We want our own six-axis robot arm for tending lathes and mills, sold through dealers who build the cells and look after them. It carries 10 kg at the flange and reaches 1310 mm from shoulder axis to wrist axis. The usual cell has a machine in front and another behind. The arm must take a part from one to the other without a half turn of the base, because there are fence posts on both sides, and without rising more than 1.35 m above its pedestal. For other layouts, the base should swing 150° each way and the shoulder 90° each way from upright. Base, shoulder and elbow need 100°/s, the wrist axes 180°/s. Parts go back into a chuck, so aim for ±0.2 mm repeatability.

It bolts to the dealers' pedestals, which have a flat, closed steel top with four M12 on a 174 mm square. Grippers fit ISO 9409-1-40-4-M6. The existing cabinet gives 220 V and 3 kVA, and holds the amplifiers. At the gripper people want a 4 mm air line at 6 bar and four 24 V signals. There is coolant mist and swarf, but nobody hoses it down. Leads mustn't hang where a machine door can catch them, and a control fault mustn't let an axis run on until it tears its leads. Keep it under 65 kg so a small hoist can place it. A dealer's fitter should be able to change any motor with hand tools while the base stays bolted down.

We'll build about 400 a year at a middle price; cost matters, but not ahead of uptime. We're a machining and assembly shop with a few fitters, and that volume won't pay for dies or big moulds.

## Design

**Passing a part from front to back**

The path between the two machines decides the layout. If the forearm lies in the upper arm's plane, it cannot fold through. To come down on both machines with its elbow high, it must turn the base or pass through the stretched position. Upright, that is 403 + 1310 + 119 = 1832 mm high, against a limit of 1350; laid forward, it reaches 1.43 m out, where the machine stands.

So the forearm lies beside the upper arm, 111 mm further out, and folds past it. The tubes have radii of 47.5 and 38, which leaves 25.5 mm between them. With the upper arm upright and the forearm swinging through below, the highest point is the elbow's corner, about 79 mm from the J3 axis: 403 + 700 + 79 = 1182 mm. I make the links 700 and 610, so the folded wrist stops 90 mm short of the J2 axis. Its front cap passes the hub's flattened neck with 10 mm to spare.

The price is a sideways offset. The hand's middle lies 287 mm beside the J1 axis.

**What each axis has to hold**

The worst case at rest is the arm level and straight, with 10 kg at 1.43 m from J2. The arm's own masses are estimates: upper arm 5 kg, elbow 9, forearm 2, wrist and hand 5.

- J2: 9.81 × (10 × 1.43 + 5 × 0.35 + 9 × 0.75 + 2 × 1.0 + 5 × 1.31) = 308 N·m.
- J3: about 112 N·m by the same sum.
- J5: about 14 N·m.

| Axis | Motor | Ratio | Rated / peak, N·m | Speed, °/s |
|---|---|---|---|---|
| J1 | 750 W | 69 × 3 | 310 / 660 | 110 |
| J2 | 1.5 kW | 164 | 412 / 1029 | 110 |
| J3 | 400 W | 120 | 122 / 247 | 121 |
| J4 | 100 W | 80 × 1.5 | 30 / 74 | 222 |
| J5 | 100 W | 80 × 2 | 34 / 74 | 207 |
| J6 | 100 W | 100 | 16 / 37 | 360 |

The motors add up to 2950 W at their shafts. With losses that is more than the cabinet's 3 kVA, so they can't all run at full power at once. J4 to J6 share one motor, so a dealer stocks one spare for the wrist. Every motor has a brake. J2's holds 8 × 164 = 1312 N·m at the joint and J3's 1.5 × 120 = 180, both well over the weight.

J1 and J2 get cycloidal reducers for their shock loads. From J3 on, strain-wave units keep the joints short and light.

**Keeping the middle of the base free**

A J1 motor on the axis would be simpler, but it would block the way for the leads and push them outside. I use a hollow reducer with a 32 mm cable sleeve through it. The motor stands 75 mm behind the axis in a box at the column's rear and drives through a 25:75 spur pair.

Those gears have 0.2 mm of play at a pitch radius of 56 mm. Behind 69:1 and at 1.43 m this gives 0.07 mm at the flange, which uses part of the repeatability.

**Castings at the joints, tube between them**

At 400 a year, dies are out, and milling the hollow housings from solid wastes metal and time. The housings are sand castings in A356-T6, each with one or two cores, 1.1° of draft and 2.5 mm of stock on machined faces. The base is open below, since the pedestal closes it.

The upper arm could be one long casting, but that needs a long core and a large machine. A 95 × 5 tube in 6061-T6, bonded and pinned into two short castings, needs neither. When J2's brake stops the arm, the tube's turned end sees about 1310 N·m / 26,500 mm³ = 49 MPa, leaving out the pin holes' local effect.

**The forearm's root**

All of the forearm hangs on J4. At rest that is about 90 N·m of bending; I estimate 290 at J2's peak and 370 when J2's brake stops a stretched arm. One crossed-roller row in the size 20 reducer is good for 187. A second row, 18 mm further out, brings the pair to 2 × 187 + 4.9 kN × 18 mm = 462 N·m within the same 90 mm diameter. A selected shim lets both rows run free.

The forearm tube is held by a V-clamp at each end, not bonded. Four screws free the forearm and two free the wrist.

**Hand beside the wrist**

A fork round the hand would need a bearing on both sides. I hang the hand on one side of J5, 81 mm from the forearm's axis, which lets it turn 130° each way. The J5 motor lies in the forearm tube and drives through a 20:40 bevel pair. J6's flat reducer forms the nose, and the C45 tool flange on it has the ISO pattern.

**Leads through a folding elbow**

Three sockets at the rear take the cabinet's leads. Inside, the arm's leads go up the J1 sleeve and through a rigid cast conduit onto the J2 axis. J2 then twists them by 100° each way along the upper tube.

J3 turns by up to 360°, too much for a short twist. Nine leads therefore roll in a ring chamber round the J3 neck, parted into three lanes by two combs in sintered PA12. Six of them go on from plugs and an air union on a tray in the elbow, so the forearm's harness can be changed alone. The air line and the user's signals end on the hand's cover.

Only the last stretches to the J2 and J3 motors lie outside, close along the motors' sides. Bare, J2's would stand up to 45 mm off the motor, where a door's edge could hook them, so each pair runs behind a cover of folded 1.5 mm steel, held by two screws.

**Stops that can be changed**

J1 has an 8 mm S355 blade outside the column, met at 167°. It gives way at an estimated 9.5 kN. At a radius of 91.5 mm this is 870 N·m, above the 660 that the controller allows the drive, so normal running cannot bend it but a crash does, and it spares the castings. Four screws change it. Two polyurethane buffers catch J2 at about 102°.

**Building and servicing it**

The arm is built from the base upward. Hub, tube and bracket are bonded in a jig beforehand, and the wrist is built on the bench. Pilots centre the joints and dowels only clock them, so the two fits do not fight. From J3 on, the pins are pressed in on the bench, away from the strain-wave units' rollers.

The J1 motor comes out through the 108 × 182 mm opening behind the rear panel. J2 and J3 motors unbolt from outside once their lead covers are off, J4's is under the elbow cover, J5's comes with the wrist, and J6's is under the hand cover, once the screw behind the tool flange is out. Two eye bolts lift the arm, one in the shoulder and one in the elbow.

**Check against the brief**

The stops for J3 to J5, the stronger J1 blade and the joint locks asked for below still have to be worked out. The model that follows has none of them, and the arm can't be released until all three are in and J2's buffers are checked against their motor's full peak.

- Payload and reach: the reach is met, 700 + 610 = 1310 mm; 10 kg at the flange isn't shown yet at J3. The tilting load on J3's single bearing row when J1 stops hard is to be tested. J3 has the least margin, 122 N·m against 112 on estimated masses, and each 100 mm that the load moves out costs another 10. All that hangs on J3 must be weighed before release, and if the sum then passes 122, J3 needs a stronger motor.
- Front to back under 1.35 m: met, 1182 mm. Near the ends of J2's travel, the folded wrist comes close to the conduit, so the controller needs a keep-out zone there.
- Swing: met, 165° at the base against 150°, and 100° at the shoulder against 90°.
- Speeds: met by the gearing, at least 110°/s on the main axes against 100, and 207°/s on the wrist against 180.
- Repeatability of ±0.2 mm: to be tested. No joint has an encoder on its output.
- Pedestal, flange and 220 V: met, with four 14 mm holes on a 174 mm square, four M6 on a 40 mm circle, and 220 V motors. The controller must hold the motors' total within 3 kVA, and that limit has to be worked out. Whether 3 kVA is enough for the busiest cycle: to be tested.
- Air and signals at the gripper: met, by a 4 mm line with a union rated at 10 bar, and a six-pin socket for the 24 V supply and four signals.
- Mist and swarf: to be tested. J3's 1 mm running gap has only an oiled felt ring, the weakest seal on the arm.
- Leads out of the way: met. The short runs at the J2 and J3 motors lie behind their covers, and J2's makes the arm 5 mm wider there.
- No axis runs on and tears its leads: still to be worked out at J2, where the buffers stop the loaded arm from full speed, but aren't sized for the motor pushing on at its full peak of about 4.78 × 3 × 164 × 0.8 = 1880 N·m; missed at J1, where the blade holds only while the amplifier's torque limit does, since the motor's full peak is about 2.39 × 3 × 207 × 0.8 = 1190 N·m and the blade gives way at 870; missed at J3, J4 and J5, which rely on the controller. These three need hard stops that catch them at full speed against their motors' full peak; where they fit and how large they must be has to be worked out. The stops may take some of J3's and J4's 360°, as long as J3 can still stretch the arm and fold through to both machines. J1's blade must be strengthened to bear its own motor's full peak, and the castings and reducer checked for the harder blow. J2's buffers, castings and reducer need the same check against its motor's full peak.
- Under 65 kg: 57 kg estimated, without the stops and lock seats still to come; to be weighed with them.
- Motors changed with the base bolted down: missed. They come out with hand tools, but the arm must be propped first, since each axis has its brake in the motor. Every arm must therefore come with two locks that bolt across J2 and J3 wherever a dead motor has left them, and that hold twice the 308 and 112 N·m of weight, since the masses are estimates; the castings need seats for them. How the locks grip at any angle, and where their seats fit, has to be worked out.
- Middle price: not costed. Parts and hours at 400 a year have to be priced before release.
- Uptime: not shown. The lives of reducers, belt and leads in daily work have to be worked out, and the leads' proved by a twisting test.

The forearm's harness is a wear part, since J4 and J5 together can twist it by 310° in about 0.95 m. The bonded upper arm is replaced as one unit.

design.py (build123d, millimetres) builds the pieces and their assembly, and ends with product, the parts list, where each made piece names the folder of its shop programs. Its other words: bodies: what moves as one, the first standing still; joins: how the copies of a body hold; joints: a tree, each at 0 in the pose drawn; couples: gears, screws, belts and cables; cables: drawn only; order: each copy with the way it comes from, and how far; show: about six seconds of the product at work; stands: false if it is held, hung or bolted down; mounted: what a wall, door or bench holds; in_place: wound, tied or threaded where it sits; yearly: how many are made in a year; spec: the ratings, loads, sizes and flows of such a product; drives: what moves each axis; tools: tool points with their payload. Part 1 of 6:

FILE: design.py
"""Six-axis industrial arm: 10 kg, 1310 mm, with a forearm that folds past the upper arm."""

import functools
import math
from dataclasses import dataclass

from build123d import *


# ================================================================ axes
# Each link has its own frame: y along the J2 axis, z along the link.
J2_HEIGHT, UPPER_LENGTH, FORE_LENGTH, TOOL_FACE = 403, 700, 610, 119
UPPER_OFFSET, FORE_OFFSET, HAND_OFFSET = 95, 111, 81  # each link's middle plane, behind the one before
J2_LEAN, J3_BEND, J5_BEND = 30, 90, 90
J1_SWING, J2_SWING, J4_SWING, J5_SWING, J6_SWING = 165, 100, 180, 130, 360

# ================================================================ shop sizes
DRAFT, ALLOWANCE, CAST_FILLET = 1.1, 2.5, 4  # of the sand castings, which part across y
SLOPE = math.tan(math.radians(DRAFT))
FIT, SLIP, BOND, LEAD = 0.02, 0.035, 0.08, 0.5  # a side: off a ground pilot, a motor plate, a bonded end; lead-in chamfer
PITCH = {2.5: 0.45, 3: 0.5, 4: 0.7, 5: 0.8, 6: 1, 8: 1.25, 10: 1.5}
CLEARANCE = {2.5: 2.9, 2.9: 3.4, 3: 3.4, 4: 4.5, 5: 5.5, 6: 6.6, 8: 9}
COUNTERBORE = {2.5: 5, 2.9: 6.5, 3: 6.5, 4: 8, 5: 10, 6: 11, 8: 14}
HEAD = {2.5: 4.5, 3: 5.5, 4: 7, 5: 8.5, 6: 10, 8: 13}  # ISO 4762
HEX_KEY = {2.5: 2, 3: 2.5, 4: 3, 5: 4, 6: 5, 8: 6, 10: 8}
CORD, GROOVE_WIDTH, GROOVE_DEPTH = 2, 2.8, 1.6  # O-rings, squeezed 20%
GASKET_SHEET, GASKET = 1.5, 1.2  # flat gaskets, as cut and as squeezed
DOWEL_FLOAT = 0.5  # each way along a dowel's slot, and beyond its end
DIAMOND_LAND, DIAMOND_FLANK, SHANK_GRIP = 0.2, 30, 0.015  # a diamond pin's lands, as a share of its diameter, the angle of its flanks, and its shank's interference
MARK_WIDTH, MARK_DEPTH, MARK_LENGTH = 4, 1.5, 9  # zero marks: a pair of slots across each joint, lined up with a key

# ================================================================ base
PLATE_FRONT, PLATE_REAR, BOX_REAR, PLATE_HALF, PLATE_THICK, PLATE_CORNER = -99, 165, 169, 98, 17, 10
ANCHOR_AT, ANCHOR_D, DOWEL_AT, DOWEL_D, TAG_HOLE_AT, TAG_HOLE_D = 87, 14, (66, 88), 8, (-70, 75), 5
COLUMN_R, BOX_HALF, BOX_TOP, BOX_EDGE, BOX_BLEND, BULGE_R = 87, 72, 234, 6, 5, 99
RIM_R, RIM_LOW, BASE_TOP = 103.5, 276, 287
BASE_WALL, LEDGE_LOW = 7, 256
PANEL_HALF, PANEL_LOW, PANEL_HIGH, PANEL_RIM, PANEL_CORNER = 66, 20, 226, 12, 10
PANEL_THICK, LID_THICK = 3, 2
POWER_AT, ARM_POWER_AT, SIGNAL_AT, INLET_D, INLET_FLANGE, INLET_HOLES, INLET_BACK = (-16, 58), (34, 58), (0, 116), 38, 44.5, 34.9, 24  # MIL-DTL-26482 shell 24
INLETS = (POWER_AT, ARM_POWER_AT, SIGNAL_AT)
HATCH_AT, HATCH_WIDTH, HATCH_HEIGHT, HATCH_RIM, EARTH_AT, AIR_AT = 172, 72, 48, 10, (42, 128), (42, 93)
BASE_EARTH_AT, EARTH_LUG, FRAME_EARTH_AT = (128, 48, 42), 12, (45, 10)  # a lug inside the rear box, and a terminal under the panel
BOARD_AT, BOARD_SIZE, BOARD_HOLES, BOARD_LIFT, CELL_AT = 161, (66, 22, 1.6), 29, 7, 184.5
CELL_PLUG_AT, MAIN_PLUG_AT, ARM_PLUG_AT = (19, -6), (1, -6), (-14, -6)  # on the board
# The J1 stop is a blade that a crash bends, and that is changed from outside: it gives way at 9.5 kN (870 N m, over the drive's peak) and takes the arm's 83 J in 9 mm
BLADE_AT, BLADE_THICK, BLADE_HALF, BLADE_FOOT, BLADE_LOW, BLADE_ROOT, BLADE_TOP = 87.5, 8, 11, 34, 200, 258, 298
TRACK_IN_R, TRACK_R, TRACK_ROOF, STOP_SWING, J1_MARK_ANGLE = 84.5, 98.5, 299, J1_SWING + 2, 165

# ================================================================ J1 drive
J1_AT, J1_LENGTH, J1_BODY_R, J1_FLANGE_R, J1_FLANGE_AT, J1_FLANGE = 224, 74, 72, 85, 56, 12
J1_OUT_R, J1_SHAFT_R, J1_SEAL_R, J1_RING_R, J1_RATIO = 60, 22.5, 27.5, 62.5, 69
MODULE, PINION_TEETH, WHEEL_TEETH, BACKLASH = 1.5, 25, 75, 0.1
GEAR_CENTRES = MODULE * (PINION_TEETH + WHEEL_TEETH) / 2
WHEEL_AT, WHEEL_WIDTH, PINION_AT, PINION_HUB, PINION_WIDTH, PINION_HUB_R = 206, 12, 189, 16, 14, 16.5
CASE_LOW, CASE_FLOOR, CASE_EAR, CASE_ROOM_R, CASE_ROOF, PINION_ROOM_R = 180, 198, 41, 59.5, 221, 22
SLEEVE_R, SLEEVE_BORE_R, SLEEVE_FLANGE_R, SLEEVE_FLANGE = 18, 16, 25, 3
CASE_R, CASE_HALF, CASE_PILOT, J1_MOTOR_RING_R = 76, 73.5, 3, 38
GREASE_IN_AT, GREASE_OUT_AT, GREASE_OUT_ANGLE, GREASE_HOLE_D = 190, 266.5, -30, 12  # in under the gears, out over the cycloid discs

# ================================================================ shoulder
SKIRT_R, SKIRT_LOW, DISC_R, DISC_FRONT, DISC_BACK, DISC_EDGE = 102, 288, 87, -26, 20, 4
DECK_KNEE, DECK_EDGE, POCKET_R, POCKET_FLOOR, POCKET_HALF = 330, 306, 76, 326, 57
SKIRT_BORE_R, SKIRT_ROOF, WEB_FRONT, WEB_BORE_R = 86, 294, -20, 48
LIFT_AT = -11  # the eye bolt's hole lies in the middle of the web, clear of the grease room
REAR_DECK, REAR_DECK_FROM, CASE_RELIEF_R, FACED_LOW, LIFT_ANGLE = 310, 52, 82, 60, 30
# a J2 buffer holds the loaded arm at 7% of squeeze, and stops it from full speed at 33%
BUFFER_AT, BUFFER_TILT, BUFFER_D, BUFFER_HEIGHT = (59.5, 43.5, 315), 35, 40, 30
CHANNEL_WIDTH, CHANNEL_END, TUNNEL_AT, TUNNEL_WIDTH, TUNNEL_HEIGHT, HUMP_HALF, HUMP_TOP = 30, 38, 310, 34, 12, 24, 321.5  # the arm's cable way
SHOULDER_EARTH_AT, EARTH_POCKET_WIDTH = (33, 7, 310), 14  # in a pocket beside that way
# From the tunnel the leads run in a cast conduit, which is screwed to the shoulder and ends on the J2 axis in a spigot that the hub cap turns round
CONDUIT_SEAT, CONDUIT_FOOT, CONDUIT_SCREW_AT, CONDUIT_SPOT_D, CONDUIT_WALL = 96, (34, 5), (27.5, 306), 12, 3
CONDUIT_Y, CONDUIT_BENDS, CONDUIT_R, CONDUIT_COLLAR_R, CONDUIT_END, V_RING = 185, (64, 25), 20, 24, 147, (5, 7)
FRONT_FROM, FRONT_ANGLE, FRONT_RISE, FRONT_D, FRONT_SEAT, FRONT_SEAT_D, SEAL_LENGTH = (9, 301), -57, 35, 18, 16, 20, 12  # the J2 motor's cable way
J2_MOTOR_AT, J2_PLATE_R, J2_BOSS_R, J2_BOSS, J2_SPIGOT = -30, 75, 65, 6, 8
J2_AT, J2_BODY_R, J2_FLANGE_R, J2_FLANGE, J2_OUT_R, J2_RING_R, J2_RATIO = -2, 67, 79.5, 14, 57, 25, 164
J2_GEAR_R, J2_GEAR_END, J2_SEAL_R, J2_SEAL, J2_VENT_AT = 16, 50, 22.5, 7, -8

# ================================================================ upper arm
HUB_R, HUB_SOCKET, SOCKET_R, UPPER_R = 73, 116, 58, 47.5
HUB_RELIEF_R, HUB_RELIEF = 88, -51.5
HUB_FACE, HUB_PILOT, HUB_FLOOR, HUB_BACK, HUB_FLAT, HUB_MOUTH_R, HUB_TUBE_END = -40, 3, -23, 48, 55, 45, 80
HUB_CAP_R, HUB_CAP_RIM, HUB_CAP_HEIGHT, HUB_CAP_SPIGOT, HUB_CAP_WALL, HUB_CAP_HOLE_R, HUB_EARTH_AT = 54.5, 4, 12, 6, 3, CONDUIT_R + 0.8, (17, -8)
UPPER_SEAT_R, UPPER_WALL, PIN_ANGLE, HUB_MARK_AT = 47, 5, 40, 95
RING_R, RING_FRONT, RING_SOCKET, DISH_R = 62.5, -20, -104, 71
RING_FLANK, ROUND = (62, (-SOCKET_R, 0.7), (55, 0.85)), 0.55  # the section from which the socket flows out of the ring
WINDOW_AT, WINDOW_HALF, WINDOW_WIDTH, WINDOW_TOP = -29, 30, 16, -53
RING_KNEE, RING_STEP, RING_STEP_R, RING_BACK, RING_BACK_R, RING_TUBE_END = 24, 37, 58, 46.5, 52.5, -76
RING_FACED_R = 72  # the ring's back is faced so far out, where the elbow's cast skin sweeps over it
DUCT_AT, DUCT_HALF, DUCT_WIDTH, DUCT_TOP, CLAMP_LENGTH = (-2, 38.4), 15, 13.2, -38, 7
GRIP_AT, GRIP_SIZE, GRIP_FLOOR, GRIP_SQUEEZE, GRIP_BRIDGE, GRIP_PLATE, GRIP_SCREW_AT = -64.5, (36, 9), 29, 1.5, 24, (56, 15), 23  # a rubber clamp across the duct, in a pocket under a screwed plate
J3_MOTOR_AT, J3_BOSS_R, J3_BOSS = -23, 43, 3
J3_AT, J3_R, J3_BODY, J3_LENGTH, J3_PILOT_R, J3_RECESS_R, J3_RING_R, J3_RATIO = -10, 56, 42, 43, 15, 45, 47.5, 120  # flat strain wave unit, size 32
J3_OUT_R, J3_MOTOR_RING_R, J3_PORT_AT, J3_PORT_ANGLES, J3_MARK_ANGLE = 42, 28, -14.5, (-75, 15), -15
J3_NECK_R, J3_NECK_BORE_R, LOOP_R, LOOP_FLOOR, LOOP_EXIT, EXIT_DEPTH = 27.5, 10, 45.5, -11, (160, 192), 15  # the cables' ring chamber
# Two combs face each other in the chamber, one fixed and one turning, and part it into three lanes
LANE_WIDTH, LANE_WALL, LANE_PLAY, COMB_FLOOR, COMB_DEPTH, COMB_FLANGE_R, COMB_FLANGE, COMB_EAR_D, COMB_EAR_ANGLE = 4.7, 1.2, 0.3, 1, 32.8, 48, 1.5, 9, 105
COMB_WINDOW, COMB_PEG_D, COMB_PEG, COMB_PEG_ANGLES, COMB_POST, LOOP_TIE_AT = (-15, 9, 13), 7, 7, (20, 250), (-43, -30, -10.5, 2.5), 5
FELT_WIDTH, FELT_DEPTH, FELT_HEIGHT = 3, 3, 4.3  # closes the chamber's running gap

# ================================================================ elbow and forearm
ELBOW_R, ELBOW_SEAM, COLLAR_R, COLLAR_END, FORE_R = 62.5, 112, 47, 144, 38
MARK_HALF, MARK_FROM, MARK_FACE = 10, 84, -53
LUG_AT, LUG_R, LUG_TOP = (1, 18), 7.5, 68
ELBOW_REAR, ELBOW_FACE, ELBOW_BOSS_R, ELBOW_FLOOR, ELBOW_WALL, ELBOW_LEDGE = -64, -63.5, 52, -1, 6.5, 69
DOOR_AT, DOOR_HALF, DOOR_LENGTH, DOOR_CORNER, DOOR_RIM, DOOR_FACE = (7.5, 5), 42.5, 126, 18, 9, 58
J4_AT, J4_MOTOR_AT, BELT_WIDTH, BELT_PITCH, SMALL_TEETH, LARGE_TEETH = 77, (10, 35.5, 41), 6, 3, 28, 42
MOUNT_THICK, MOUNT_HALF, MOUNT_SEAT, MOUNT_EAR, MOUNT_REACH, SHELF_HALF = 8, 36, 28, 8, 15, 26
MOUNT_SCREW_AT, MOUNT_ROWS, MOUNT_TRAVEL, MOUNT_GAP = 31, (-10, 3), 2.5, 23.5  # the motor slides on its shelves to tension the belt
# The forearm's harness parts from the arm's on a tray over the J4 motor, under a pan in the cover
TRAY_AT, TRAY_SIZE, TRAY_THICK, TRAY_EARS, EAR_WIDTH, EAR_THICK, TRAY_TIE_AT = (7.5, -15), (47, 71), 2, (35.5, 30.5), 8, 8, 18.5
PAN_SIZE, PAN_CORNER, PAN_DEPTH, PAN_WALL, PAN_EDGE = (80, 73), 9, 12.5, 2.5, 2
CONTACT_PITCH, PLUG_HEIGHT, PLUG_LENGTH, SOCKET_LENGTH, SOCKET_NOSE, UNION_LENGTH = 3, 8, 17, 8, 6, 28  # Micro-Fit 3.0, two rows
PLUGS, UNION_AT = {"User lead": (6, -42.5), "Encoder lead": (14, -16), "Motor lead": (12, 6)}, -32.5  # contacts, and place across the tray
TRAY_PAIRS, PAIR_PITCH = {-36: ("user", "air"), -16: ("J5 encoder", "J6 encoder"), 5.5: ("J6 motor", "J5 motor")}, 7
EARTH_BOSS_AT, EARTH_BOSS_R = ((-27, 14, -34), (43, 4, -25)), 5
# J4 and J5 have hollow strain wave units, size 20, whose crossed-roller row is good for 187 N m, and dents at 770
HOLLOW_R, HOLLOW_OUT_R, HOLLOW_RING_R, HOLLOW_RATIO, HOLLOW_SHAFT_R, HOLLOW_BORE_R, HOLLOW_LEDGE_R = 45, 35, 33, 80, 15, 10.5, 29
J4_BODY, J4_LENGTH, J4_SHAFT, J5_BODY, J5_LENGTH, J5_SHAFT = 26.5, 28.2, 12.5, 22.5, 39, 2.4
# The forearm has a second such row, 18 further out. The pair shares its moment, and is good for 374 N m and a couple of 4.9 kN x 18 = 88, 462 in all:
# the forearm asks 90 at rest, 290 at J2's peak and 370 when J2's brake stops it, or 405 with the load 100 out from the flange
BEARING_BORE_R, BEARING_WIDTH, BEARING_STEP, SHIM = 27, 16.5, 2, 0.3
GUARD_R, GUARD_BORE_R, GUARD_FLANGE_R, GUARD_FLANGE, GUARD_HOLE_R = 9.5, 8, 14, 2, 11
FORE_WALL, OUT_PILOT, J4_HUB_FLOOR = 4, 3, 6
# Collar and wrist socket are V-clamps in two halves, screwed from behind: their flanks draw the tube's ends onto the J4 hub and the wrist.
VEE_R, VEE_LAND, VEE_ANGLE, VEE_PLAY, VEE_PILOT_R, VEE_BORE_R, VEE_SPIGOT = 36.4, 4.5, 20, 0.3, 35, 33.5, 2.5
COLLAR_HALF, COLLAR_SKIRT_R, SEAM_GAP, CLAMP_SPLIT, CLAMP_SCREW_AT, KEY_SIZE = 10, 45.5, 1, 1, 42.2, (4, 8)

# ================================================================ wrist and hand
BALL_R, WRIST_SOCKET, CAP_R, CAP_SEAT, CAP_THICK = 53, -68, 36.5, -42.5, 3.5
WRIST_CLAMP_HALF = 9  # the socket's end is a clamp, with a seam
CAP_SCREW_R, CAP_SCREW_ANGLES = 33.5, (-15, 90, 195)
CAP_NOTCH_D, CAP_RING_R, CAP_CORD = 6.5, 28.4, 1.5
WRIST_BACK, WRIST_LIP_R, WRIST_MOUTH_R, J5_AT, J5_MOTOR_AT, J5_MOTOR_OFFSET, J5_MOTOR_RING_R = 33, 48, 27, 10, -52, -7, 17.5
GREASE_ROOM_R, GREASE_FLOOR, CABLE_FLOOR, J5_SEAL_R, J5_SEAL, J5_PORT_AT, J5_PORT_ANGLES = 26.5, -0.5, -7.5, 13.5, 4, 4, (-15, 165)  # a fixed wall, sealed on the sleeve, parts gears and cables
HOOD_R, HOOD_TOP, WRIST_WALL, ROOM_FRONT, ROOM_LOW, ROOM_HIGH, ROOM_SIDE, MOUTH_FLOOR = 18, -13.5, 4.5, -34, -45.5, 8, -12, -27  # the pinion's hood, and the cored cable room round it
WRIST_WAY, WRIST_WAY_WIDTH, WRIST_WAY_TOP = ((-27.5, 3), (-26.2, -9.5)), 11.5, -43  # from that room into the tube, beside the motor
BEVEL_MODULE, BEVEL_SMALL, BEVEL_LARGE, BEVEL_FACE, WHEEL_WEB, WHEEL_PILOT, KEYWAY_RELIEF = 1.25, 20, 40, 7.5, 3, 2, 2.5
PINION_SEAT_R, PINION_HOLE_R, PINION_HOLE_END, PINION_BEARING, PINION_SHOULDER, BEARING_RING_R = 7.5, 14, -17, 7, -27.5, 9.6  # ball bearing 6902
J5_GUARD_RING_R, J5_GUARD_CORD, J5_GUARD_LEAD = 13.5, 1.5, (0.3, 0.85)  # the J5 sleeve's flange enters an O-ring in the reducer's seat, which keeps the gears' grease out of the hand
HAND_HALF, HAND_CROWN, HAND_END, HAND_FRONT, HAND_SEAM, HAND_BACK, HAND_EDGE = 41, -19, 82, -31, 14, 31, 16
HAND_MARK, HAND_PLUG_AT = (8, 53, -40), (-17, 52)
NECK_R, NECK_FACE, HAND_ROOM_HALF, HAND_ROOM_TOP, HAND_ROOM_CORNER, HAND_FLOOR, HAND_WALL = 40, -44.5, 32, -49, 17, -26, 74
NECK_DUCT_R, COVER_WALL, COVER_EDGE, FOAM_SHEET, FOAM, USER_AT = 17, 4, 4, 3, 2, (8, -38.5)
HAND_SEAT, HAND_CLAMP_R, HAND_CLAMP_THICK, HAND_CLAMP_ANGLES, HAND_EARTH_AT = HAND_FLOOR - 0.5, 23.5, 5.5, (0, 130, 230), 46  # a disc clamps the leads on the floor
J6_MOTOR_AT, J6_PLATE_SIZE, J6_PLATE_BORE = 67, (48, 42), 20
NOSE_R, NOSE_LENGTH, J6_LENGTH, J6_OUT_R, J6_PILOT_R, J6_RATIO = 31, 25.5, 26.5, 21.5, 7, 100  # the nose is a flat strain wave unit, size 17
TOOL_COLLAR_R, TOOL_R, TOOL_RIM, TOOL_CIRCLE_R, TOOL_RECESS_R, TOOL_RECESS = 27, 25, 6, 20, 12.5, 6  # ISO 9409-1-40-4-M6
TOOL_RING_R = 10  # an O-ring in the flange's back closes the bore of the J6 reducer

# ================================================================ leads
POWER_D, ENCODER_D, EARTH_LEAD_D = 8, 5.5, 2.8
# The arm's leads lie in two rows, the motors' apart from the encoders': diameter, row, and place in the row
ARM_LEADS = {"J3 motor": (5, 1, -10.6), "J5 motor": (4, 1, -5), "J6 motor": (4, 1, 0.2), "J4 motor": (4, 1, 5.4), "air": (4, 1, 10.6),
             "J3 encoder": (3.5, -1, -11.5), "J5 encoder": (3.5, -1, -6.9), "J6 encoder": (3.5, -1, -2.3), "J4 encoder": (3.5, -1, 2.3), "user": (3.5, -1, 6.9), "earth": (EARTH_LEAD_D, -1, 11.5)}
ROW_GAP, LEAD_GRIP = 5.2, 0.3  # rubber holes are so much smaller than their leads
LANE_WAIST = 2  # in the duct's clamp the leads of a lane lie on each other, and a waist joins their holes
RIBBON_GRIP, FRONT_GRIP, WINDOW_GRIP = 0.6, 0.8, 1  # a rubber insert is so much larger a side than its hole: a tenth of its wall
INSERT_LEAD = 0.2  # its tapered ends are so much smaller a side than that hole
FRONT_LANES, WINDOW_LANES = {POWER_D: -3, ENCODER_D: 4.5}, {"J3 motor": 15, "J3 encoder": 21.5}
# Round J3 three leads lie one inside the other in each lane, from the inner lane out; their rolling bends have a radius of 5.6 to 8 diameters
LOOP_LANES = (("J4 motor", "J4 encoder", "earth"), ("J6 motor", "J6 encoder", "air"), ("J5 motor", "J5 encoder", "user"))
LOOP_ENTRY_R, LOOP_ENTRY, LOOP_TURN, LOOP_RISE, LOOP_FOOT = 56, 20, 171, 10.4, 14
TIE_WIDTH, SMALL_TIE_WIDTH, TIE_THICK, J5_TIE_AT = 4.8, 3.6, 1, -143
# Folded sheet covers keep doors off the leads at the J2 and J3 motors: near side, far side, rear, front, and the heights of flange and lip
SHIELD, SHIELD_LIP, J2_SHIELD, J3_SHIELD = 1.5, 6, (53, 105, -253, -54, 311, 425), (34, 45.5, -142, -21.5, 30, -35.5)
J3_SHIELD_FEET = ((44, 54, 6, 15), (34, 41, 28.5, 38))  # left, right, low, high; they stand on the J3 motor plate


@dataclass(frozen=True)
class Servo:
    """A square-frame AC servo; its lengths run back from the mounting face."""
    side: float
    flange: float
    pilot: float
    circle: float
    screw: float
    shaft: float
    shaft_length: float
    key: float
    end_screw: float
    stator: float
    brake: float
    length: float


SERVO_100 = Servo(100, 10, 95, 115, 8, 19, 45, 6, 6, 140, 180, 220)
SERVO_80 = Servo(80, 8, 70, 90, 6, 19, 35, 6, 0, 78, 108, 130)
SERVO_60 = Servo(60, 7, 50, 70, 5, 14, 30, 5, 0, 70, 101, 122)
SERVO_40 = Servo(40, 5, 30, 46, 4, 8, 25, 3, 3, 50, 76, 94)
SERVO_PILOT = 2.5

# ================================================================ frames
WORLD, ALONG_Y, FLIP = Location(), Rot(-90, 0, 0), Rot(180, 0, 0)
ON_SHOULDER = Pos(0, 0, J2_HEIGHT)
ON_HUB = ON_SHOULDER * Pos(0, UPPER_OFFSET, 0) * Rot(0, J2_LEAN, 0)
ON_RING = ON_HUB * Pos(0, 0, UPPER_LENGTH)
ON_ELBOW = ON_RING * Pos(0, FORE_OFFSET, 0) * Rot(0, -J3_BEND, 0)
ON_WRIST = ON_ELBOW * Pos(0, 0, FORE_LENGTH)
ON_HAND = ON_WRIST * Pos(0, HAND_OFFSET, 0) * Rot(0, -J5_BEND, 0)

# reducers: z runs from the input face to the output face
AT_J1 = Pos(0, 0, J1_AT)
AT_J2 = ON_SHOULDER * Pos(0, J2_AT, 0) * ALONG_Y
AT_J3 = ON_RING * Pos(0, J3_AT, 0) * ALONG_Y
AT_J4 = ON_ELBOW * Pos(0, 0, J4_AT)
AT_J5 = ON_WRIST * Pos(0, J5_AT, 0) * ALONG_Y
AT_J6 = ON_HAND * Pos(0, 0, HAND_END)
J2_FLANGE_AT, J2_LENGTH = DISC_BACK - J2_AT, UPPER_OFFSET + HUB_FACE + HUB_PILOT - J2_AT
J3_NECK, J3_PLATE, J6_PLATE = FORE_OFFSET + LOOP_FLOOR - J3_AT - J3_LENGTH, J3_AT - J3_MOTOR_AT, HAND_WALL - J6_MOTOR_AT
J2_PLATE, NECK_FLOOR = WEB_FRONT - J2_MOTOR_AT, J5_AT + J5_LENGTH - HAND_OFFSET

# motors: z runs along the shaft, and the sockets face +x
MOTOR_1 = Pos(GEAR_CENTRES, 0, CASE_LOW) * Rot(0, 0, -90)
MOTOR_2 = ON_SHOULDER * Pos(0, J2_MOTOR_AT, 0) * ALONG_Y
MOTOR_3 = ON_RING * Pos(0, J3_MOTOR_AT, 0) * ALONG_Y
MOTOR_4 = ON_ELBOW * Pos(*J4_MOTOR_AT) * Rot(0, 0, 180)
MOTOR_5 = ON_WRIST * Pos(0, J5_MOTOR_OFFSET, J5_MOTOR_AT)
MOTOR_6 = ON_HAND * Pos(0, 0, J6_MOTOR_AT)

AT_CASE = Pos(0, 0, CASE_LOW)
AT_WHEEL = Pos(0, 0, WHEEL_AT)
AT_PINION = Pos(GEAR_CENTRES, 0, PINION_AT) * Rot(0, 0, -90)
AT_BLADE = Location(Plane((0, BLADE_AT, 0), x_dir=(-1, 0, 0), z_dir=(0, 1, 0)))  # y upright
AT_FRONT_WAY = Rot(0, 0, FRONT_ANGLE) * Pos(FRONT_FROM[0], 0, FRONT_FROM[1]) * Rot(0, 90 - FRONT_RISE, 0)
AT_MOUTH, AT_SPIGOT = Pos(0, CONDUIT_SEAT, TUNNEL_AT) * ALONG_Y, Pos(0, CONDUIT_END, J2_HEIGHT) * ALONG_Y
AT_TUNNEL = AT_MOUTH * Pos(0, 0, -SEAL_LENGTH)
AT_HUB_CAP = ON_HUB * Pos(0, HUB_BACK, 0) * ALONG_Y
AT_UPPER_TUBE = ON_HUB * Pos(0, 0, HUB_TUBE_END)
AT_J3_NECK = AT_J3 * Pos(0, 0, J3_LENGTH)
AT_DOOR = ON_ELBOW * Pos(DOOR_AT[0], DOOR_FACE, DOOR_AT[1]) * ALONG_Y
AT_TRAY = ON_ELBOW * Pos(TRAY_AT[0], DOOR_FACE, TRAY_AT[1]) * ALONG_Y
AT_GRIP = ON_RING * Pos(DUCT_AT[0], RING_BACK, GRIP_AT) * ALONG_Y
AT_MOUNT = ON_ELBOW * Pos(*J4_MOTOR_AT)
AT_LARGE_PULLEY = AT_J4 * Pos(0, 0, -J4_SHAFT - BELT_WIDTH - 0.5)
AT_SMALL_PULLEY = AT_LARGE_PULLEY * Pos(*J4_MOTOR_AT[:2]) * Rot(0, 0, 180)
AT_BEARING = AT_J4 * Pos(0, 0, J4_BODY)
AT_J4_HUB = AT_BEARING * Pos(0, 0, BEARING_WIDTH + BEARING_STEP)
COLLAR_JOINT, WRIST_JOINT = COLLAR_END - COLLAR_HALF, WRIST_SOCKET + WRIST_CLAMP_HALF  # where the tube's ends lie
AT_COLLAR = ON_ELBOW * Pos(0, 0, COLLAR_JOINT)
AT_WRIST_CLAMP = ON_WRIST * Pos(0, 0, WRIST_JOINT)
AT_WRIST_CAP = ON_WRIST * Pos(0, CAP_SEAT, 0) * ALONG_Y
AT_BEVEL_PINION = ON_WRIST * Pos(0, J5_MOTOR_OFFSET, 0)
AT_BEVEL_WHEEL = AT_BEVEL_PINION * ALONG_Y * FLIP
AT_COVER = ON_HAND * Pos(0, HAND_BACK, 0) * ALONG_Y
AT_TOOL = AT_J6 * Pos(0, 0, J6_LENGTH)
SIDEWAYS = Location(Plane.YZ)  # x along the product's y, y upright
AT_PANEL = Pos(BOX_REAR + GASKET, 0, 0) * SIDEWAYS
AT_HATCH = AT_PANEL * Pos(0, HATCH_AT, PANEL_THICK + GASKET)
AT_EARTH = AT_PANEL * Pos(*EARTH_AT, 0) * FLIP
AT_BOARD = AT_HATCH * Pos(0, BOARD_AT - HATCH_AT, -BOARD_LIFT) * Rot(0, 180, 0)
AT_HOLDER = AT_HATCH * Pos(0, CELL_AT - HATCH_AT, 0) * Rot(0, 180, 0)
UPPER_TUBE = UPPER_LENGTH + RING_TUBE_END - HUB_TUBE_END
FORE_TUBE, WRIST_SEAM = FORE_LENGTH + WRIST_JOINT - COLLAR_JOINT, WRIST_JOINT + WRIST_CLAMP_HALF + VEE_PLAY
BELT_CENTRES, WHEEL_FACE = math.hypot(*J4_MOTOR_AT[:2]), J5_AT - J5_SHAFT - SHIM - J5_MOTOR_OFFSET
J4_HUB_TOP, TOOL_THICK = COLLAR_JOINT - J4_AT - J4_BODY - BEARING_WIDTH - BEARING_STEP, TOOL_FACE - HAND_END - J6_LENGTH
LANE_RADII = [J3_NECK_R + LANE_PLAY + LANE_WALL + LANE_WIDTH / 2 + k * (LANE_WIDTH + LANE_WALL) for k in range(len(LOOP_LANES))]
FIXED_COMB_AT = J3_AT + J3_LENGTH + 0.4  # clear of the reducer's turning flange
PANEL_MIDDLE, PANEL_HEIGHT = (PANEL_LOW + PANEL_HIGH) / 2, PANEL_HIGH - PANEL_LOW


# ================================================================ hole patterns
def polar(r, angles):
    return [(r * math.cos(math.radians(a)), r * math.sin(math.radians(a))) for a in angles]


def evenly(r, count, start=0):
    return polar(r, [start + 360 * k / count for k in range(count)])


def corners(x, y):
    return [(x, y), (-x, y), (-x, -y), (x, -y)]


def on(frame, z, spots, way=1):
    """Places on a face of a frame, looking up (1) or down (-1) its z."""
    return [frame * Pos(x, y, z) * (FLIP if way < 0 else WORLD) for x, y in spots]


def around(frame, r, z, angles):
    """Places on a cylinder that look outward; the angles count from +y, the back."""
    return [frame * Pos(0, 0, z) * Rot(0, 0, a) * Pos(0, r, 0) * ALONG_Y for a in angles]


def spokes(frame, r, z, angles):
    """Places on a cylinder that look outward; the angles count from +x."""
    return around(frame, r, z, [a - 90 for a in angles])


def within(frame, places):
    return [frame.inverse() * place for place in places]


@dataclass(frozen=True)
class Screws:
    """A set of screws. places lie on the tapped face and look toward the heads; grip is what they clamp; through is the thickness of a wall that is tapped through;
    washer is the diameter and thickness of a captive, hardened washer; fine is a fine thread's pitch."""
    d: float
    length: float
    grip: float
    places: list
    standard: str = "ISO4762"
    through: float = 0
    washer: tuple = (0, 0)
    fine: float = 0

    @property
    def pitch(self):
        return self.fine or PITCH[self.d]

    @property
    def depth(self):
        return self.through or math.ceil(self.length - self.washer[1] - self.grip + 1.5 * self.pitch)

    @property
    def bore(self):
        return COUNTERBORE[self.d]

    def faces(self, frame=WORLD):
        return within(frame, self.places)

    def seats(self, frame=WORLD):
        return [place * Pos(0, 0, self.grip) for place in self.faces(frame)]

    def threads(self, frame):
        return [{"male": False, "d": self.d, "pitch": self.pitch, "from": place.position, "to": (place * Pos(0, 0, -self.depth)).position} for place in self.faces(frame)]


@dataclass(frozen=True)
class Dowel:
    """A pin that clocks a joint. Its middle lies in the joint's face, and its place's x points away from the joint's axis. A diamond pin has a head of d on a thinner shank."""
    d: float
    length: float
    place: Location
    shank: float = 0

    @property
    def depth(self):
        return self.length / 2 + 1

    @property
    def slot_depth(self):
        return self.length / 2 + DOWEL_FLOAT


def motor_holes(servo):
    return evenly(servo.circle / 2, 4, 45)


# Cap screws are class 12.9. Every screw is set with medium threadlocker, the plugs and end screws with thread sealant.
J1_CASE_SCREWS = Screws(6, 20, 5.5, on(AT_J1, J1_FLANGE_AT, evenly(78.5, 12, 15)))
J1_OUT_SCREWS = Screws(8, 80, 64, on(AT_J1, J1_LENGTH, polar(48, (-22, 0, 22, 44, 136, 158, 180, 202, 224)), -1))
WHEEL_SCREWS = Screws(5, 20, WHEEL_WIDTH, on(AT_WHEEL, WHEEL_WIDTH, evenly(30, 6), -1), through=7.5)
GEAR_CASE_SCREWS = Screws(5, 55, J1_AT - CASE_LOW, on(AT_J1, 0, polar(67.5, range(45, 316, 45)), -1))
J1_MOTOR_SCREWS = Screws(6, 20, SERVO_80.flange, on(MOTOR_1, 0, motor_holes(SERVO_80), -1))
J1_PLUG = Screws(8, 10, 0, on(SIDEWAYS, GEAR_CENTRES + CASE_EAR, [(0, GREASE_IN_AT)]), "ISO4026", CASE_EAR - PINION_ROOM_R + 1)
J1_VENT = Screws(8, 8, -0.5, around(WORLD, J1_BODY_R, GREASE_OUT_AT, [GREASE_OUT_ANGLE]), "ISO4026", J1_BODY_R - J1_OUT_R)
BLADE_SCREWS = Screws(8, 20, BLADE_THICK, on(AT_BLADE, 0, [(x, z) for x in (-24, 24) for z in (BLADE_LOW + 10, BLADE_ROOT - 14)]), through=13)
PINION_SCREW = Screws(5, 5, 0, [AT_PINION * Pos(SERVO_80.shaft / 2 + 2.5 + 5, 0, PINION_HUB / 2) * Rot(0, 90, 0)], "ISO4026", 5)
BUFFER_STUDS = Screws(8, 10, 0, [Pos(way * BUFFER_AT[0], *BUFFER_AT[1:]) * Rot(-BUFFER_TILT, 0, 0) for way in (1, -1)])
# the robot is lifted by two eye bolts, M10 in the shoulder and M8 in a lug of the elbow; the lugs also take a user's valve
SHOULDER_EYE = Screws(10, 17, 0, spokes(ON_SHOULDER * ALONG_Y, DISC_R, LIFT_AT, [LIFT_ANGLE - 90]))
ELBOW_EYES = Screws(8, 13, 0, on(ON_ELBOW * SIDEWAYS, LUG_TOP, [(0, z) for z in LUG_AT]))
J2_CASE_SCREWS = Screws(6, 25, J2_FLANGE, on(AT_J2, J2_FLANGE_AT, evenly(73, 12, 15)))
J2_MOTOR_SCREWS = Screws(8, 30, SERVO_100.flange + J2_PLATE, on(MOTOR_2, J2_PLATE, motor_holes(SERVO_100), -1))  # blind, clear of the grease
J2_VENT = Screws(8, 8, -1, on(SIDEWAYS, DISC_R, [(J2_VENT_AT, J2_HEIGHT)]), "ISO4026")
J2_END_SCREW = Screws(6, 45, J2_AT + J2_GEAR_END - J2_MOTOR_AT - SERVO_100.shaft_length, on(MOTOR_2, SERVO_100.shaft_length, [(0, 0)]))
J2_OUT_SCREWS = Screws(8, 30, HUB_FLOOR - HUB_FACE - HUB_PILOT, on(AT_J2, J2_LENGTH, evenly(37, 12, 15)), washer=(15, 1.6))
J2_PLUG = Screws(10, 10, 0, on(ON_HUB * ALONG_Y, HUB_FLOOR, [(0, 0)]), "ISO4026", J2_OUT_SCREWS.grip)
HUB_CAP_SCREWS = Screws(4, 10, HUB_CAP_RIM, on(AT_HUB_CAP, 0, evenly(50, 4, 45)), "ISO7380")
CONDUIT_SCREWS = Screws(5, 16, CONDUIT_FOOT[1], on(ALONG_Y, CONDUIT_SEAT, [(way * CONDUIT_SCREW_AT[0], -CONDUIT_SCREW_AT[1]) for way in (1, -1)]), washer=(10, 1))
J3_CASE_SCREWS = Screws(4, 55, 49.5, on(AT_J3, 0, polar(52, range(120, 421, 30))))
J3_MOTOR_SCREWS = Screws(5, 16, SERVO_60.flange, on(MOTOR_3, 0, motor_holes(SERVO_60), -1))
J2_SHIELD_SCREWS = Screws(4, 8, SHIELD, on(WORLD, J2_SHIELD[4], [(75, -59), (64, -68)]), "ISO7380")
J3_SHIELD_SCREWS = Screws(3, 6, SHIELD, on(MOTOR_3, J3_BOSS, [(49.5, -10.5), (37.5, -34.5)], -1), "ISO7380")
J3_OUT_SCREWS = Screws(8, 90, J3_NECK + ELBOW_FLOOR - LOOP_FLOOR, on(AT_J3_NECK, 0, polar(20.5, [22.5 + 45 * k for k in range(7)])), washer=(15, 1.6))
J3_PLUGS = Screws(5, 6, -0.5, spokes(ON_RING * ALONG_Y, J3_R - 0.1, J3_PORT_AT, J3_PORT_ANGLES), "ISO4026")  # grease in below, out above
GRIP_SCREWS = Screws(3, 10, LID_THICK, on(AT_GRIP, 0, [(way * GRIP_SCREW_AT, 0) for way in (1, -1)]), "ISO7380")
COMB_SCREWS = Screws(2.9, 9.5, ELBOW_FLOOR - LOOP_FLOOR - COMB_PEG, on(ON_ELBOW * ALONG_Y, LOOP_FLOOR + COMB_PEG, polar(LANE_RADII[1], [-a for a in COMB_PEG_ANGLES])), "TAPPING", fine=1.3)
TRAY_SCREWS = Screws(3, 8, TRAY_THICK, on(AT_TRAY, 0, corners(*TRAY_EARS)), through=EAR_THICK)
J4_CASE_SCREWS = Screws(3, 50, J4_BODY + BEARING_WIDTH, on(AT_J4, 0, evenly(42, 12)), through=J4_AT - ELBOW_LEDGE)
J4_OUT_SCREWS = Screws(3, 30, SHIM + BEARING_WIDTH + J4_HUB_FLOOR, on(AT_J4, J4_LENGTH, evenly(30, 12, 15)))
COLLAR_SCREWS = Screws(4, 20, 12, on(AT_COLLAR * ALONG_Y, -CLAMP_SPLIT / 2, corners(CLAMP_SCREW_AT, COLLAR_HALF / 2)))
WRIST_SCREWS = Screws(4, 20, 12, on(AT_WRIST_CLAMP * ALONG_Y, -CLAMP_SPLIT / 2, [(way * CLAMP_SCREW_AT, 0) for way in (1, -1)]))
J4_MOTOR_SCREWS = Screws(4, 12, SERVO_40.flange, on(MOTOR_4, 0, motor_holes(SERVO_40), -1), through=MOUNT_THICK)
MOUNT_SCREWS = Screws(4, 16, MOUNT_EAR, on(AT_MOUNT * ALONG_Y, MOUNT_SEAT - J4_MOTOR_AT[1], [(way * MOUNT_SCREW_AT, -z) for way in (1, -1) for z in MOUNT_ROWS]), through=11, washer=(9, 0.8))
SMALL_PULLEY_SCREW = Screws(3, 4, 0, spokes(AT_SMALL_PULLEY, SERVO_40.shaft / 2 + 1 + 4, -4.5, [0]), "ISO4026", 4)  # on the key
LARGE_PULLEY_SCREWS = Screws(3, 14, BELT_WIDTH + 1, on(AT_J4, -J4_SHAFT, evenly(13, 6), -1))
DOOR_SCREWS = Screws(4, 10, GASKET + LID_THICK, on(AT_DOOR, 0, corners(DOOR_HALF - 2, DOOR_LENGTH / 2 - 2) + [(way * (DOOR_HALF + DOOR_RIM / 2), 0) for way in (1, -1)]), "ISO7380")
J5_CASE_SCREWS = Screws(3, 30, J5_BODY, on(AT_J5, 0, polar(42, range(120, 421, 30))))
J5_OUT_SCREWS = Screws(4, 14, HAND_SEAT - NECK_FLOOR, on(AT_J5, J5_LENGTH, evenly(30, 8, 22.5)))
J5_MOTOR_SCREWS = Screws(4, 10, SERVO_40.flange, on(MOTOR_5, 0, motor_holes(SERVO_40), -1))
J5_END_SCREW = Screws(3, 10, 4.5, on(MOTOR_5, SERVO_40.shaft_length, [(0, 0)]))
BEVEL_WHEEL_SCREWS = Screws(3, 10, SHIM + WHEEL_WEB, on(AT_J5, -J5_SHAFT, evenly(13, 6), -1))
J5_PLUGS = Screws(6, 6, -1, spokes(ON_WRIST * ALONG_Y, BALL_R - 0.5, J5_PORT_AT, J5_PORT_ANGLES), "ISO4026")
WRIST_CAP_SCREWS = Screws(3, 6, 1.5, on(AT_WRIST_CAP, 0, polar(CAP_SCREW_R, CAP_SCREW_ANGLES), -1), "ISO7380")
EARTH_D, EARTH_STUD, EARTH_TAG, TAG_LENGTH, TAG_BARREL_R = 4, 10, 0.8, 12, 2
BASE_EARTH = Screws(EARTH_D, 8, EARTH_TAG, [Pos(*BASE_EARTH_AT) * SIDEWAYS], through=EARTH_LUG)
FRAME_EARTH = Screws(5, 8, 0, on(SIDEWAYS, BOX_REAR, [FRAME_EARTH_AT]), through=BASE_WALL + 2, washer=(10, 1))
SHOULDER_EARTH = Screws(EARTH_D, 8, EARTH_TAG, [Pos(*SHOULDER_EARTH_AT) * FLIP * Rot(0, 0, -90)])
HUB_EARTH = Screws(EARTH_D, 8, EARTH_TAG, [ON_HUB * Pos(HUB_EARTH_AT[0], HUB_FLOOR, HUB_EARTH_AT[1]) * ALONG_Y])
WRIST_EARTH = Screws(EARTH_D, 6, EARTH_TAG, [ON_WRIST * Pos(-22, 19.5, J5_MOTOR_AT) * FLIP * Rot(0, 0, 83)])
HAND_EARTH = Screws(EARTH_D, 6, EARTH_TAG, [ON_HAND * Pos(0, HAND_SEAT, HAND_EARTH_AT) * ALONG_Y * Rot(0, 0, 180)])
ELBOW_EARTH = Screws(EARTH_D, 8, EARTH_TAG, [ON_ELBOW * Pos(*top) * ALONG_Y * Rot(0, 0, turn) for top, turn in zip(EARTH_BOSS_AT, (-8, 0))])
HAND_CLAMP_SCREWS = Screws(3, 8, HAND_CLAMP_THICK - 2, on(ON_HAND * ALONG_Y, HAND_SEAT, polar(20, [-a for a in HAND_CLAMP_ANGLES])), "ISO7380", HAND_SEAT - NECK_FLOOR)
J6_MOTOR_SCREWS = Screws(4, 10, SERVO_40.flange, on(MOTOR_6, 0, motor_holes(SERVO_40), -1), through=J6_PLATE)
J6_PLATE_SCREWS = Screws(3, 10, HAND_END - HAND_WALL - 3.5, on(MOTOR_6, J6_PLATE, corners(20.5, 7)), through=J6_PLATE)
J6_CASE_SCREWS = Screws(3, 30, NOSE_LENGTH - 3, on(AT_J6, 0, evenly(27, 6)), through=HAND_END - HAND_WALL + 2)
J6_END_SCREW = Screws(3, 8, 2.5, on(MOTOR_6, SERVO_40.shaft_length, [(0, 0)]))
TOOL_SCREWS = Screws(3, 12, TOOL_THICK - 4, on(AT_TOOL, 0, polar(17, [a + b for a in (90, 180, 270) for b in (-14, 14)])))
TOOL_HOLES = Screws(6, TOOL_THICK, 0, on(AT_TOOL, TOOL_THICK, evenly(TOOL_CIRCLE_R, 4, 45)), through=TOOL_THICK)
HAND_COVER_SCREWS = Screws(3, 16, 10, on(ON_HAND * ALONG_Y, HAND_SEAM, [(x, -z) for x in (-36.5, 36.5) for z in (-25, 62)]))
HAND_PLUG = Screws(6, 5, 0, on(ON_HAND * ALONG_Y, HAND_FRONT, [(HAND_PLUG_AT[0], -HAND_PLUG_AT[1])], -1), "ISO4026", HAND_FLOOR - HAND_FRONT)
USER_SOCKET = Screws(8, 10, 0, on(AT_COVER, 0, [(USER_AT[0], -USER_AT[1])]), through=COVER_WALL, fine=0.5)
HAND_AIR = Screws(10, 10, 0, on(AT_COVER, 0, [(-USER_AT[0], -USER_AT[1])]), through=COVER_WALL, fine=1)
PANEL_AIR = Screws(10, 10, 0, on(AT_PANEL, PANEL_THICK, [AIR_AT]), through=PANEL_THICK, fine=1)
PANEL_SCREWS = Screws(4, 10, GASKET + PANEL_THICK, on(AT_PANEL, -GASKET, [(x, PANEL_MIDDLE + y) for x in (-60, 60) for y in (-93, -31, 31, 93)]), "ISO7380")
INLET_SCREWS = Screws(3, 6, 3, on(AT_PANEL, PANEL_THICK, [(u + x, v + y) for u, v in INLETS for x, y in corners(INLET_HOLES / 2, INLET_HOLES / 2)]), through=PANEL_THICK)
HATCH_SCREWS = Screws(3, 8, GASKET + PANEL_THICK, on(AT_HATCH, -GASKET, corners(41, 20)), "ISO7380", PANEL_THICK)
BOARD_SCREWS = Screws(3, 6, BOARD_SIZE[2], on(AT_BOARD, 0, [(BOARD_HOLES, 0), (-BOARD_HOLES, 0)]))
HOLDER_SCREWS = Screws(3, 5, 2, on(AT_HOLDER, 0, [(31, 0), (-31, 0)]), "ISO7380", PANEL_THICK)
HUB_PINS = around(ON_HUB, SOCKET_R, (HUB_SOCKET + HUB_TUBE_END) / 2, (-PIN_ANGLE, PIN_ANGLE))
RING_PINS = around(ON_RING, SOCKET_R, (RING_SOCKET + RING_TUBE_END) / 2, (-PIN_ANGLE, PIN_ANGLE))
PIN_D, UPPER_PIN = 6, 16
J1_DOWEL = Dowel(8, 20, *on(AT_J1 * Rot(0, 0, 246), J1_LENGTH, [(48, 0)]))
J2_DOWEL = Dowel(8, 20, *on(AT_J2, J2_LENGTH, [(49, 0)]))
J3_DOWEL, NECK_DOWEL = (Dowel(8, 12, *on(AT_J3_NECK * Rot(0, 0, -22.5), z, [(20.5, 0)]), shank=6) for z in (0, J3_NECK))

J4_DOWEL, HUB_DOWEL = (Dowel(4, 10, *on(AT_BEARING, z, [(30, 0)]), shank=3) for z in (BEARING_STEP, BEARING_STEP + BEARING_WIDTH))
J5_DOWEL = Dowel(5, 12, *on(AT_J5, J5_LENGTH, [(30, 0)]), shank=4)
J6_DOWEL = Dowel(4, 10, *on(AT_TOOL * Rot(0, 0, 22), 0, [(17, 0)]), shank=3)
DOWN, UP = (Align.CENTER, Align.CENTER, Align.MAX), (Align.CENTER, Align.CENTER, Align.MIN)


# ================================================================ sketches and holes
def outline(points, plane=Plane.XY):
    """A closed sketch through (u, v), (u, v, corner radius) or (u, v, -chamfer)."""
    if sum(a[0] * b[1] - a[1] * b[0] for a, b in zip(points, points[1:] + points[:1])) < 0:
        points = points[::-1]
    with BuildSketch(plane) as sketch:
        Polygon(*[p[:2] for p in points], align=None)
        for p in points:
            if len(p) > 2:
                corner = sketch.vertices().sort_by_distance(p[:2])[0]
                fillet(corner, p[2]) if p[2] > 0 else chamfer(corner, -p[2])
    return sketch.sketch


def mirrored(half):
    """An outline's right half, with its left half."""
    return half + [(-p[0], *p[1:]) for p in half[::-1] if p[0]]


def about_z(points):
    """A half section (r, z), to revolve about Z."""
    return outline(points, Plane.XZ)


def about_y(points):
    """A half section (r, y), to revolve about Y."""
    return outline(points, Plane((0, 0, 0), x_dir=(0, 0, 1), z_dir=(-1, 0, 0)))


def at_y(y):
    """A plane across Y with the link's own x and z; it looks toward -Y."""
    return Plane.XZ.offset(-y)


def ridged(low, high, half=120):
    """A band in the YZ plane, low to high at the parting, that narrows to both sides by the draft."""
    return outline(mirrored([(0, low), (half, low + half * SLOPE), (half, high - half * SLOPE), (0, high)]), Plane.YZ)


def rounded_panel(plane, width, height, corner):
    with BuildSketch(plane) as sketch:
        RectangleRounded(width, height, corner)
    return sketch.sketch


def slot(plane, a, b, width):
    """A slot between the centres a and b."""
    with BuildSketch(plane) as sketch:
        SlotCenterPoint(((a[0] + b[0]) / 2, (a[1] + b[1]) / 2), b, width)
    return sketch.sketch


def arc_slot(plane, r, start, end, width):
    with BuildSketch(plane) as sketch:
        SlotArc(Edge.make_circle(r, start_angle=start, end_angle=end), width)
    return sketch.sketch


def face_groove(r, z, way, cord=CORD):
    """The section of an O-ring groove in a face at z that looks up (1) or down (-1)."""
    half, floor = GROOVE_WIDTH / 2 * cord / CORD, z - way * GROOVE_DEPTH * cord / CORD
    return about_z([(r - half, z), (r + half, z), (r + half, floor), (r - half, floor)])


def side_groove(r, z):
    return about_z([(r, z - GROOVE_WIDTH / 2), (r, z + GROOVE_WIDTH / 2), (r - GROOVE_DEPTH, z + GROOVE_WIDTH / 2), (r - GROOVE_DEPTH, z - GROOVE_WIDTH / 2)])


def holes(places, d, depth):
    """Plain holes in the piece being built, down each place's z."""
    with Locations(*places):
        Cylinder(d / 2, depth, align=DOWN, mode=Mode.SUBTRACT)


def tapped(screws, frame):
    holes(screws.faces(frame), screws.d, screws.depth)
    if not screws.through:
        holes(screws.faces(frame), screws.d - screws.pitch, screws.depth + 2 * screws.pitch)


def passed(screws, frame, sunk=0, grip=None):
    """The clearance holes of a set of screws; sunk: how deep the heads lie in counterbores."""
    holes(screws.seats(frame), CLEARANCE[screws.d], grip or screws.grip)
    if sunk:
        holes([seat * Pos(0, 0, sunk) for seat in screws.seats(frame)], screws.bore, sunk)


def dowelled(dowel, frame, over=False, depth=None, shank=False):
    """A dowel's hole in the piece under the joint's face, or in the one over it; shank: the hole that a diamond pin is pressed into."""
    holes(within(frame, [dowel.place * (FLIP if over else WORLD)]), dowel.shank if shank else dowel.d, depth or dowel.depth)


def dowel_slot(dowel, frame):
    """The plan of a radial slot in the piece over the joint's face: the pilot centres that piece, and the slot's flanks only clock it"""
    return slot(Plane(frame.inverse() * dowel.place), (-DOWEL_FLOAT, 0), (DOWEL_FLOAT, 0), dowel.d + FIT)


def lead_in(place, r):
    """The chamfer at the mouth of a bore that runs down the place's z."""
    with Locations(place):
        Cone(r, r + LEAD, LEAD, align=DOWN, mode=Mode.SUBTRACT)


def mark_slot(plane, r, angle, depth=MARK_DEPTH):
    """A zero mark in a rim of radius r."""
    return slot(plane, *(polar(r - depth + MARK_WIDTH / 2 + out, [angle])[0] for out in (0, 8)), MARK_WIDTH)


def gear_outline(teeth, first=0):
    """Involute spur teeth, 20 degrees; the middle of one lies at the angle first."""
    pitch, angle = MODULE * teeth / 2, math.radians(20)
    base, root, tip = pitch * math.cos(angle), pitch - 1.25 * MODULE, pitch + MODULE
    involute = lambda a: math.tan(a) - a
    half = lambda r: math.degrees((math.pi * MODULE / 2 - BACKLASH) / (2 * pitch) + involute(angle) - involute(math.acos(min(base / r, 1))))
    start = max(base, root)
    radii = (start, (start + tip) / 2, tip)
    rise, fall = ([polar(r, [way * half(r)])[0] for r in radii] for way in (-1, 1))
    feet = polar(root, (-half(root), half(root), 360 / teeth - half(root)))
    with BuildLine() as tooth:
        ThreePointArc(*rise)
        Line(rise[-1], fall[-1])
        ThreePointArc(*fall[::-1])
        Line(feet[1], feet[2])
        if start > root:
            Line(feet[0], rise[0])
            Line(fall[0], feet[1])
    with BuildSketch() as sketch:
        make_face([Rot(0, 0, first + 360 * k / teeth) * edge for k in range(teeth) for edge in tooth.edges()])
    return sketch.sketch


# ================================================================ castings: as cast, core, and machined
def tower_plan(wall):
    """The column with the bulge behind it."""
    with BuildSketch() as sketch:
        Circle(BULGE_R - wall)
        Rectangle(BULGE_R, 2 * (BOX_HALF - wall), align=(Align.MIN, Align.CENTER), mode=Mode.INTERSECT)
        Circle(COLUMN_R - wall)
        knees = sketch.vertices().filter_by(lambda v: abs(abs(v.Y) - BOX_HALF + wall) < 0.01).group_by(Axis.X)
        fillet(knees[0], 25)
        fillet(sketch.vertices().filter_by(lambda v: abs(abs(v.Y) - BOX_HALF + wall) < 0.01).group_by(Axis.X)[-1], 8)
    return sketch.sketch


@functools.cache
def base_casting():
    lean = PLATE_HALF * SLOPE / 2
    front, rear, back = PLATE_FRONT + lean, PLATE_REAR, BOX_REAR + ALLOWANCE + 1
    with BuildPart() as part:
        # rear box
        extrude(outline([(58, 0), (back, 0), (back, BOX_TOP, BOX_EDGE + 3), (58, BOX_TOP)], Plane.XZ), BOX_HALF, both=True, taper=DRAFT)
        fillet(part.edges().filter_by(lambda e: abs(e.center().Y) > BOX_HALF - 0.1 and e.center().Z > 5 and e.center().X > 65), BOX_EDGE)
        # column and floor plate
        extrude(tower_plan(0), RIM_LOW + 2)
        plan = outline([(front, -PLATE_HALF, PLATE_CORNER), (rear, -PLATE_HALF, PLATE_CORNER), (rear + 2 * lean, 0), (rear, PLATE_HALF, PLATE_CORNER), (front, PLATE_HALF, PLATE_CORNER), (front - 2 * lean, 0)])
        with BuildPart(mode=Mode.PRIVATE) as plate:
            extrude(ridged(-ALLOWANCE - 2 * lean, PLATE_THICK), BOX_REAR + 5, both=True)
            # the plate blends into the box's sides
            foot, toe = PLATE_THICK - BOX_HALF * SLOPE, BOX_HALF + 2 * BOX_BLEND
            extrude(outline(mirrored([(toe, foot - 4), (toe, foot - 0.5), (BOX_HALF + 0.2, foot + 0.2, BOX_BLEND), (BOX_HALF - 0.4, foot + 2 * BOX_BLEND)]), Plane.YZ.offset(20)), BOX_REAR)
            extrude(plan, 2 * PLATE_THICK, both=True, mode=Mode.INTERSECT)
        add(plate.part)
        # the box's top blends into the bulge
        with BuildPart(mode=Mode.PRIVATE) as cove:
            top = BOX_TOP - BOX_HALF * SLOPE
            revolve(about_z([(0, top - 4), (BULGE_R + 2 * BOX_BLEND, top - 4), (BULGE_R + 2 * BOX_BLEND, top - 0.5), (BULGE_R + 0.2, top + 1.2, BOX_BLEND + 2), (BULGE_R - 0.4, top + 3 * BOX_BLEND), (0, top + 3 * BOX_BLEND)]))
            flat = BOX_HALF - BOX_EDGE
            extrude(outline(mirrored([(flat, top - 5), (flat, top), (flat - 5 * BOX_BLEND, top + 4 * BOX_BLEND)]), Plane.YZ), 2 * BULGE_R, mode=Mode.INTERSECT)
        add(cove.part)
        revolve(about_z([(0, PLATE_THICK - 4), (COLUMN_R + 7, PLATE_THICK - 4), (COLUMN_R + 7, PLATE_THICK - 2.2), (COLUMN_R + 0.3, PLATE_THICK - 0.5, 7), (COLUMN_R - 0.3, PLATE_THICK + 14), (0, PLATE_THICK + 14)]))
        # pad for the stop blade
        extrude(outline(mirrored([(BLADE_FOOT + 3, BLADE_LOW - 4, 6), (BLADE_FOOT + 3, RIM_LOW + 4)]), at_y(BOX_HALF)), BLADE_AT + ALLOWANCE - BOX_HALF, dir=(0, 1, 0), taper=4)
        # rim
        revolve(about_z([(0, RIM_LOW - 14), (COLUMN_R - 0.3, RIM_LOW - 14), (COLUMN_R + 0.3, RIM_LOW - 1.8, 4), (RIM_R, RIM_LOW, 2), (RIM_R, BASE_TOP + 6), (0, BASE_TOP + 6)]))
        extrude(ridged(-20, BASE_TOP + ALLOWANCE + 2 * lean), BOX_REAR + 5, both=True, mode=Mode.INTERSECT)
        with Locations((0, BLADE_AT + ALLOWANCE, BLADE_LOW)):
            Box(2 * RIM_R, RIM_R, BASE_TOP, align=(Align.CENTER, Align.MIN, Align.MIN), mode=Mode.SUBTRACT)
    return part.part
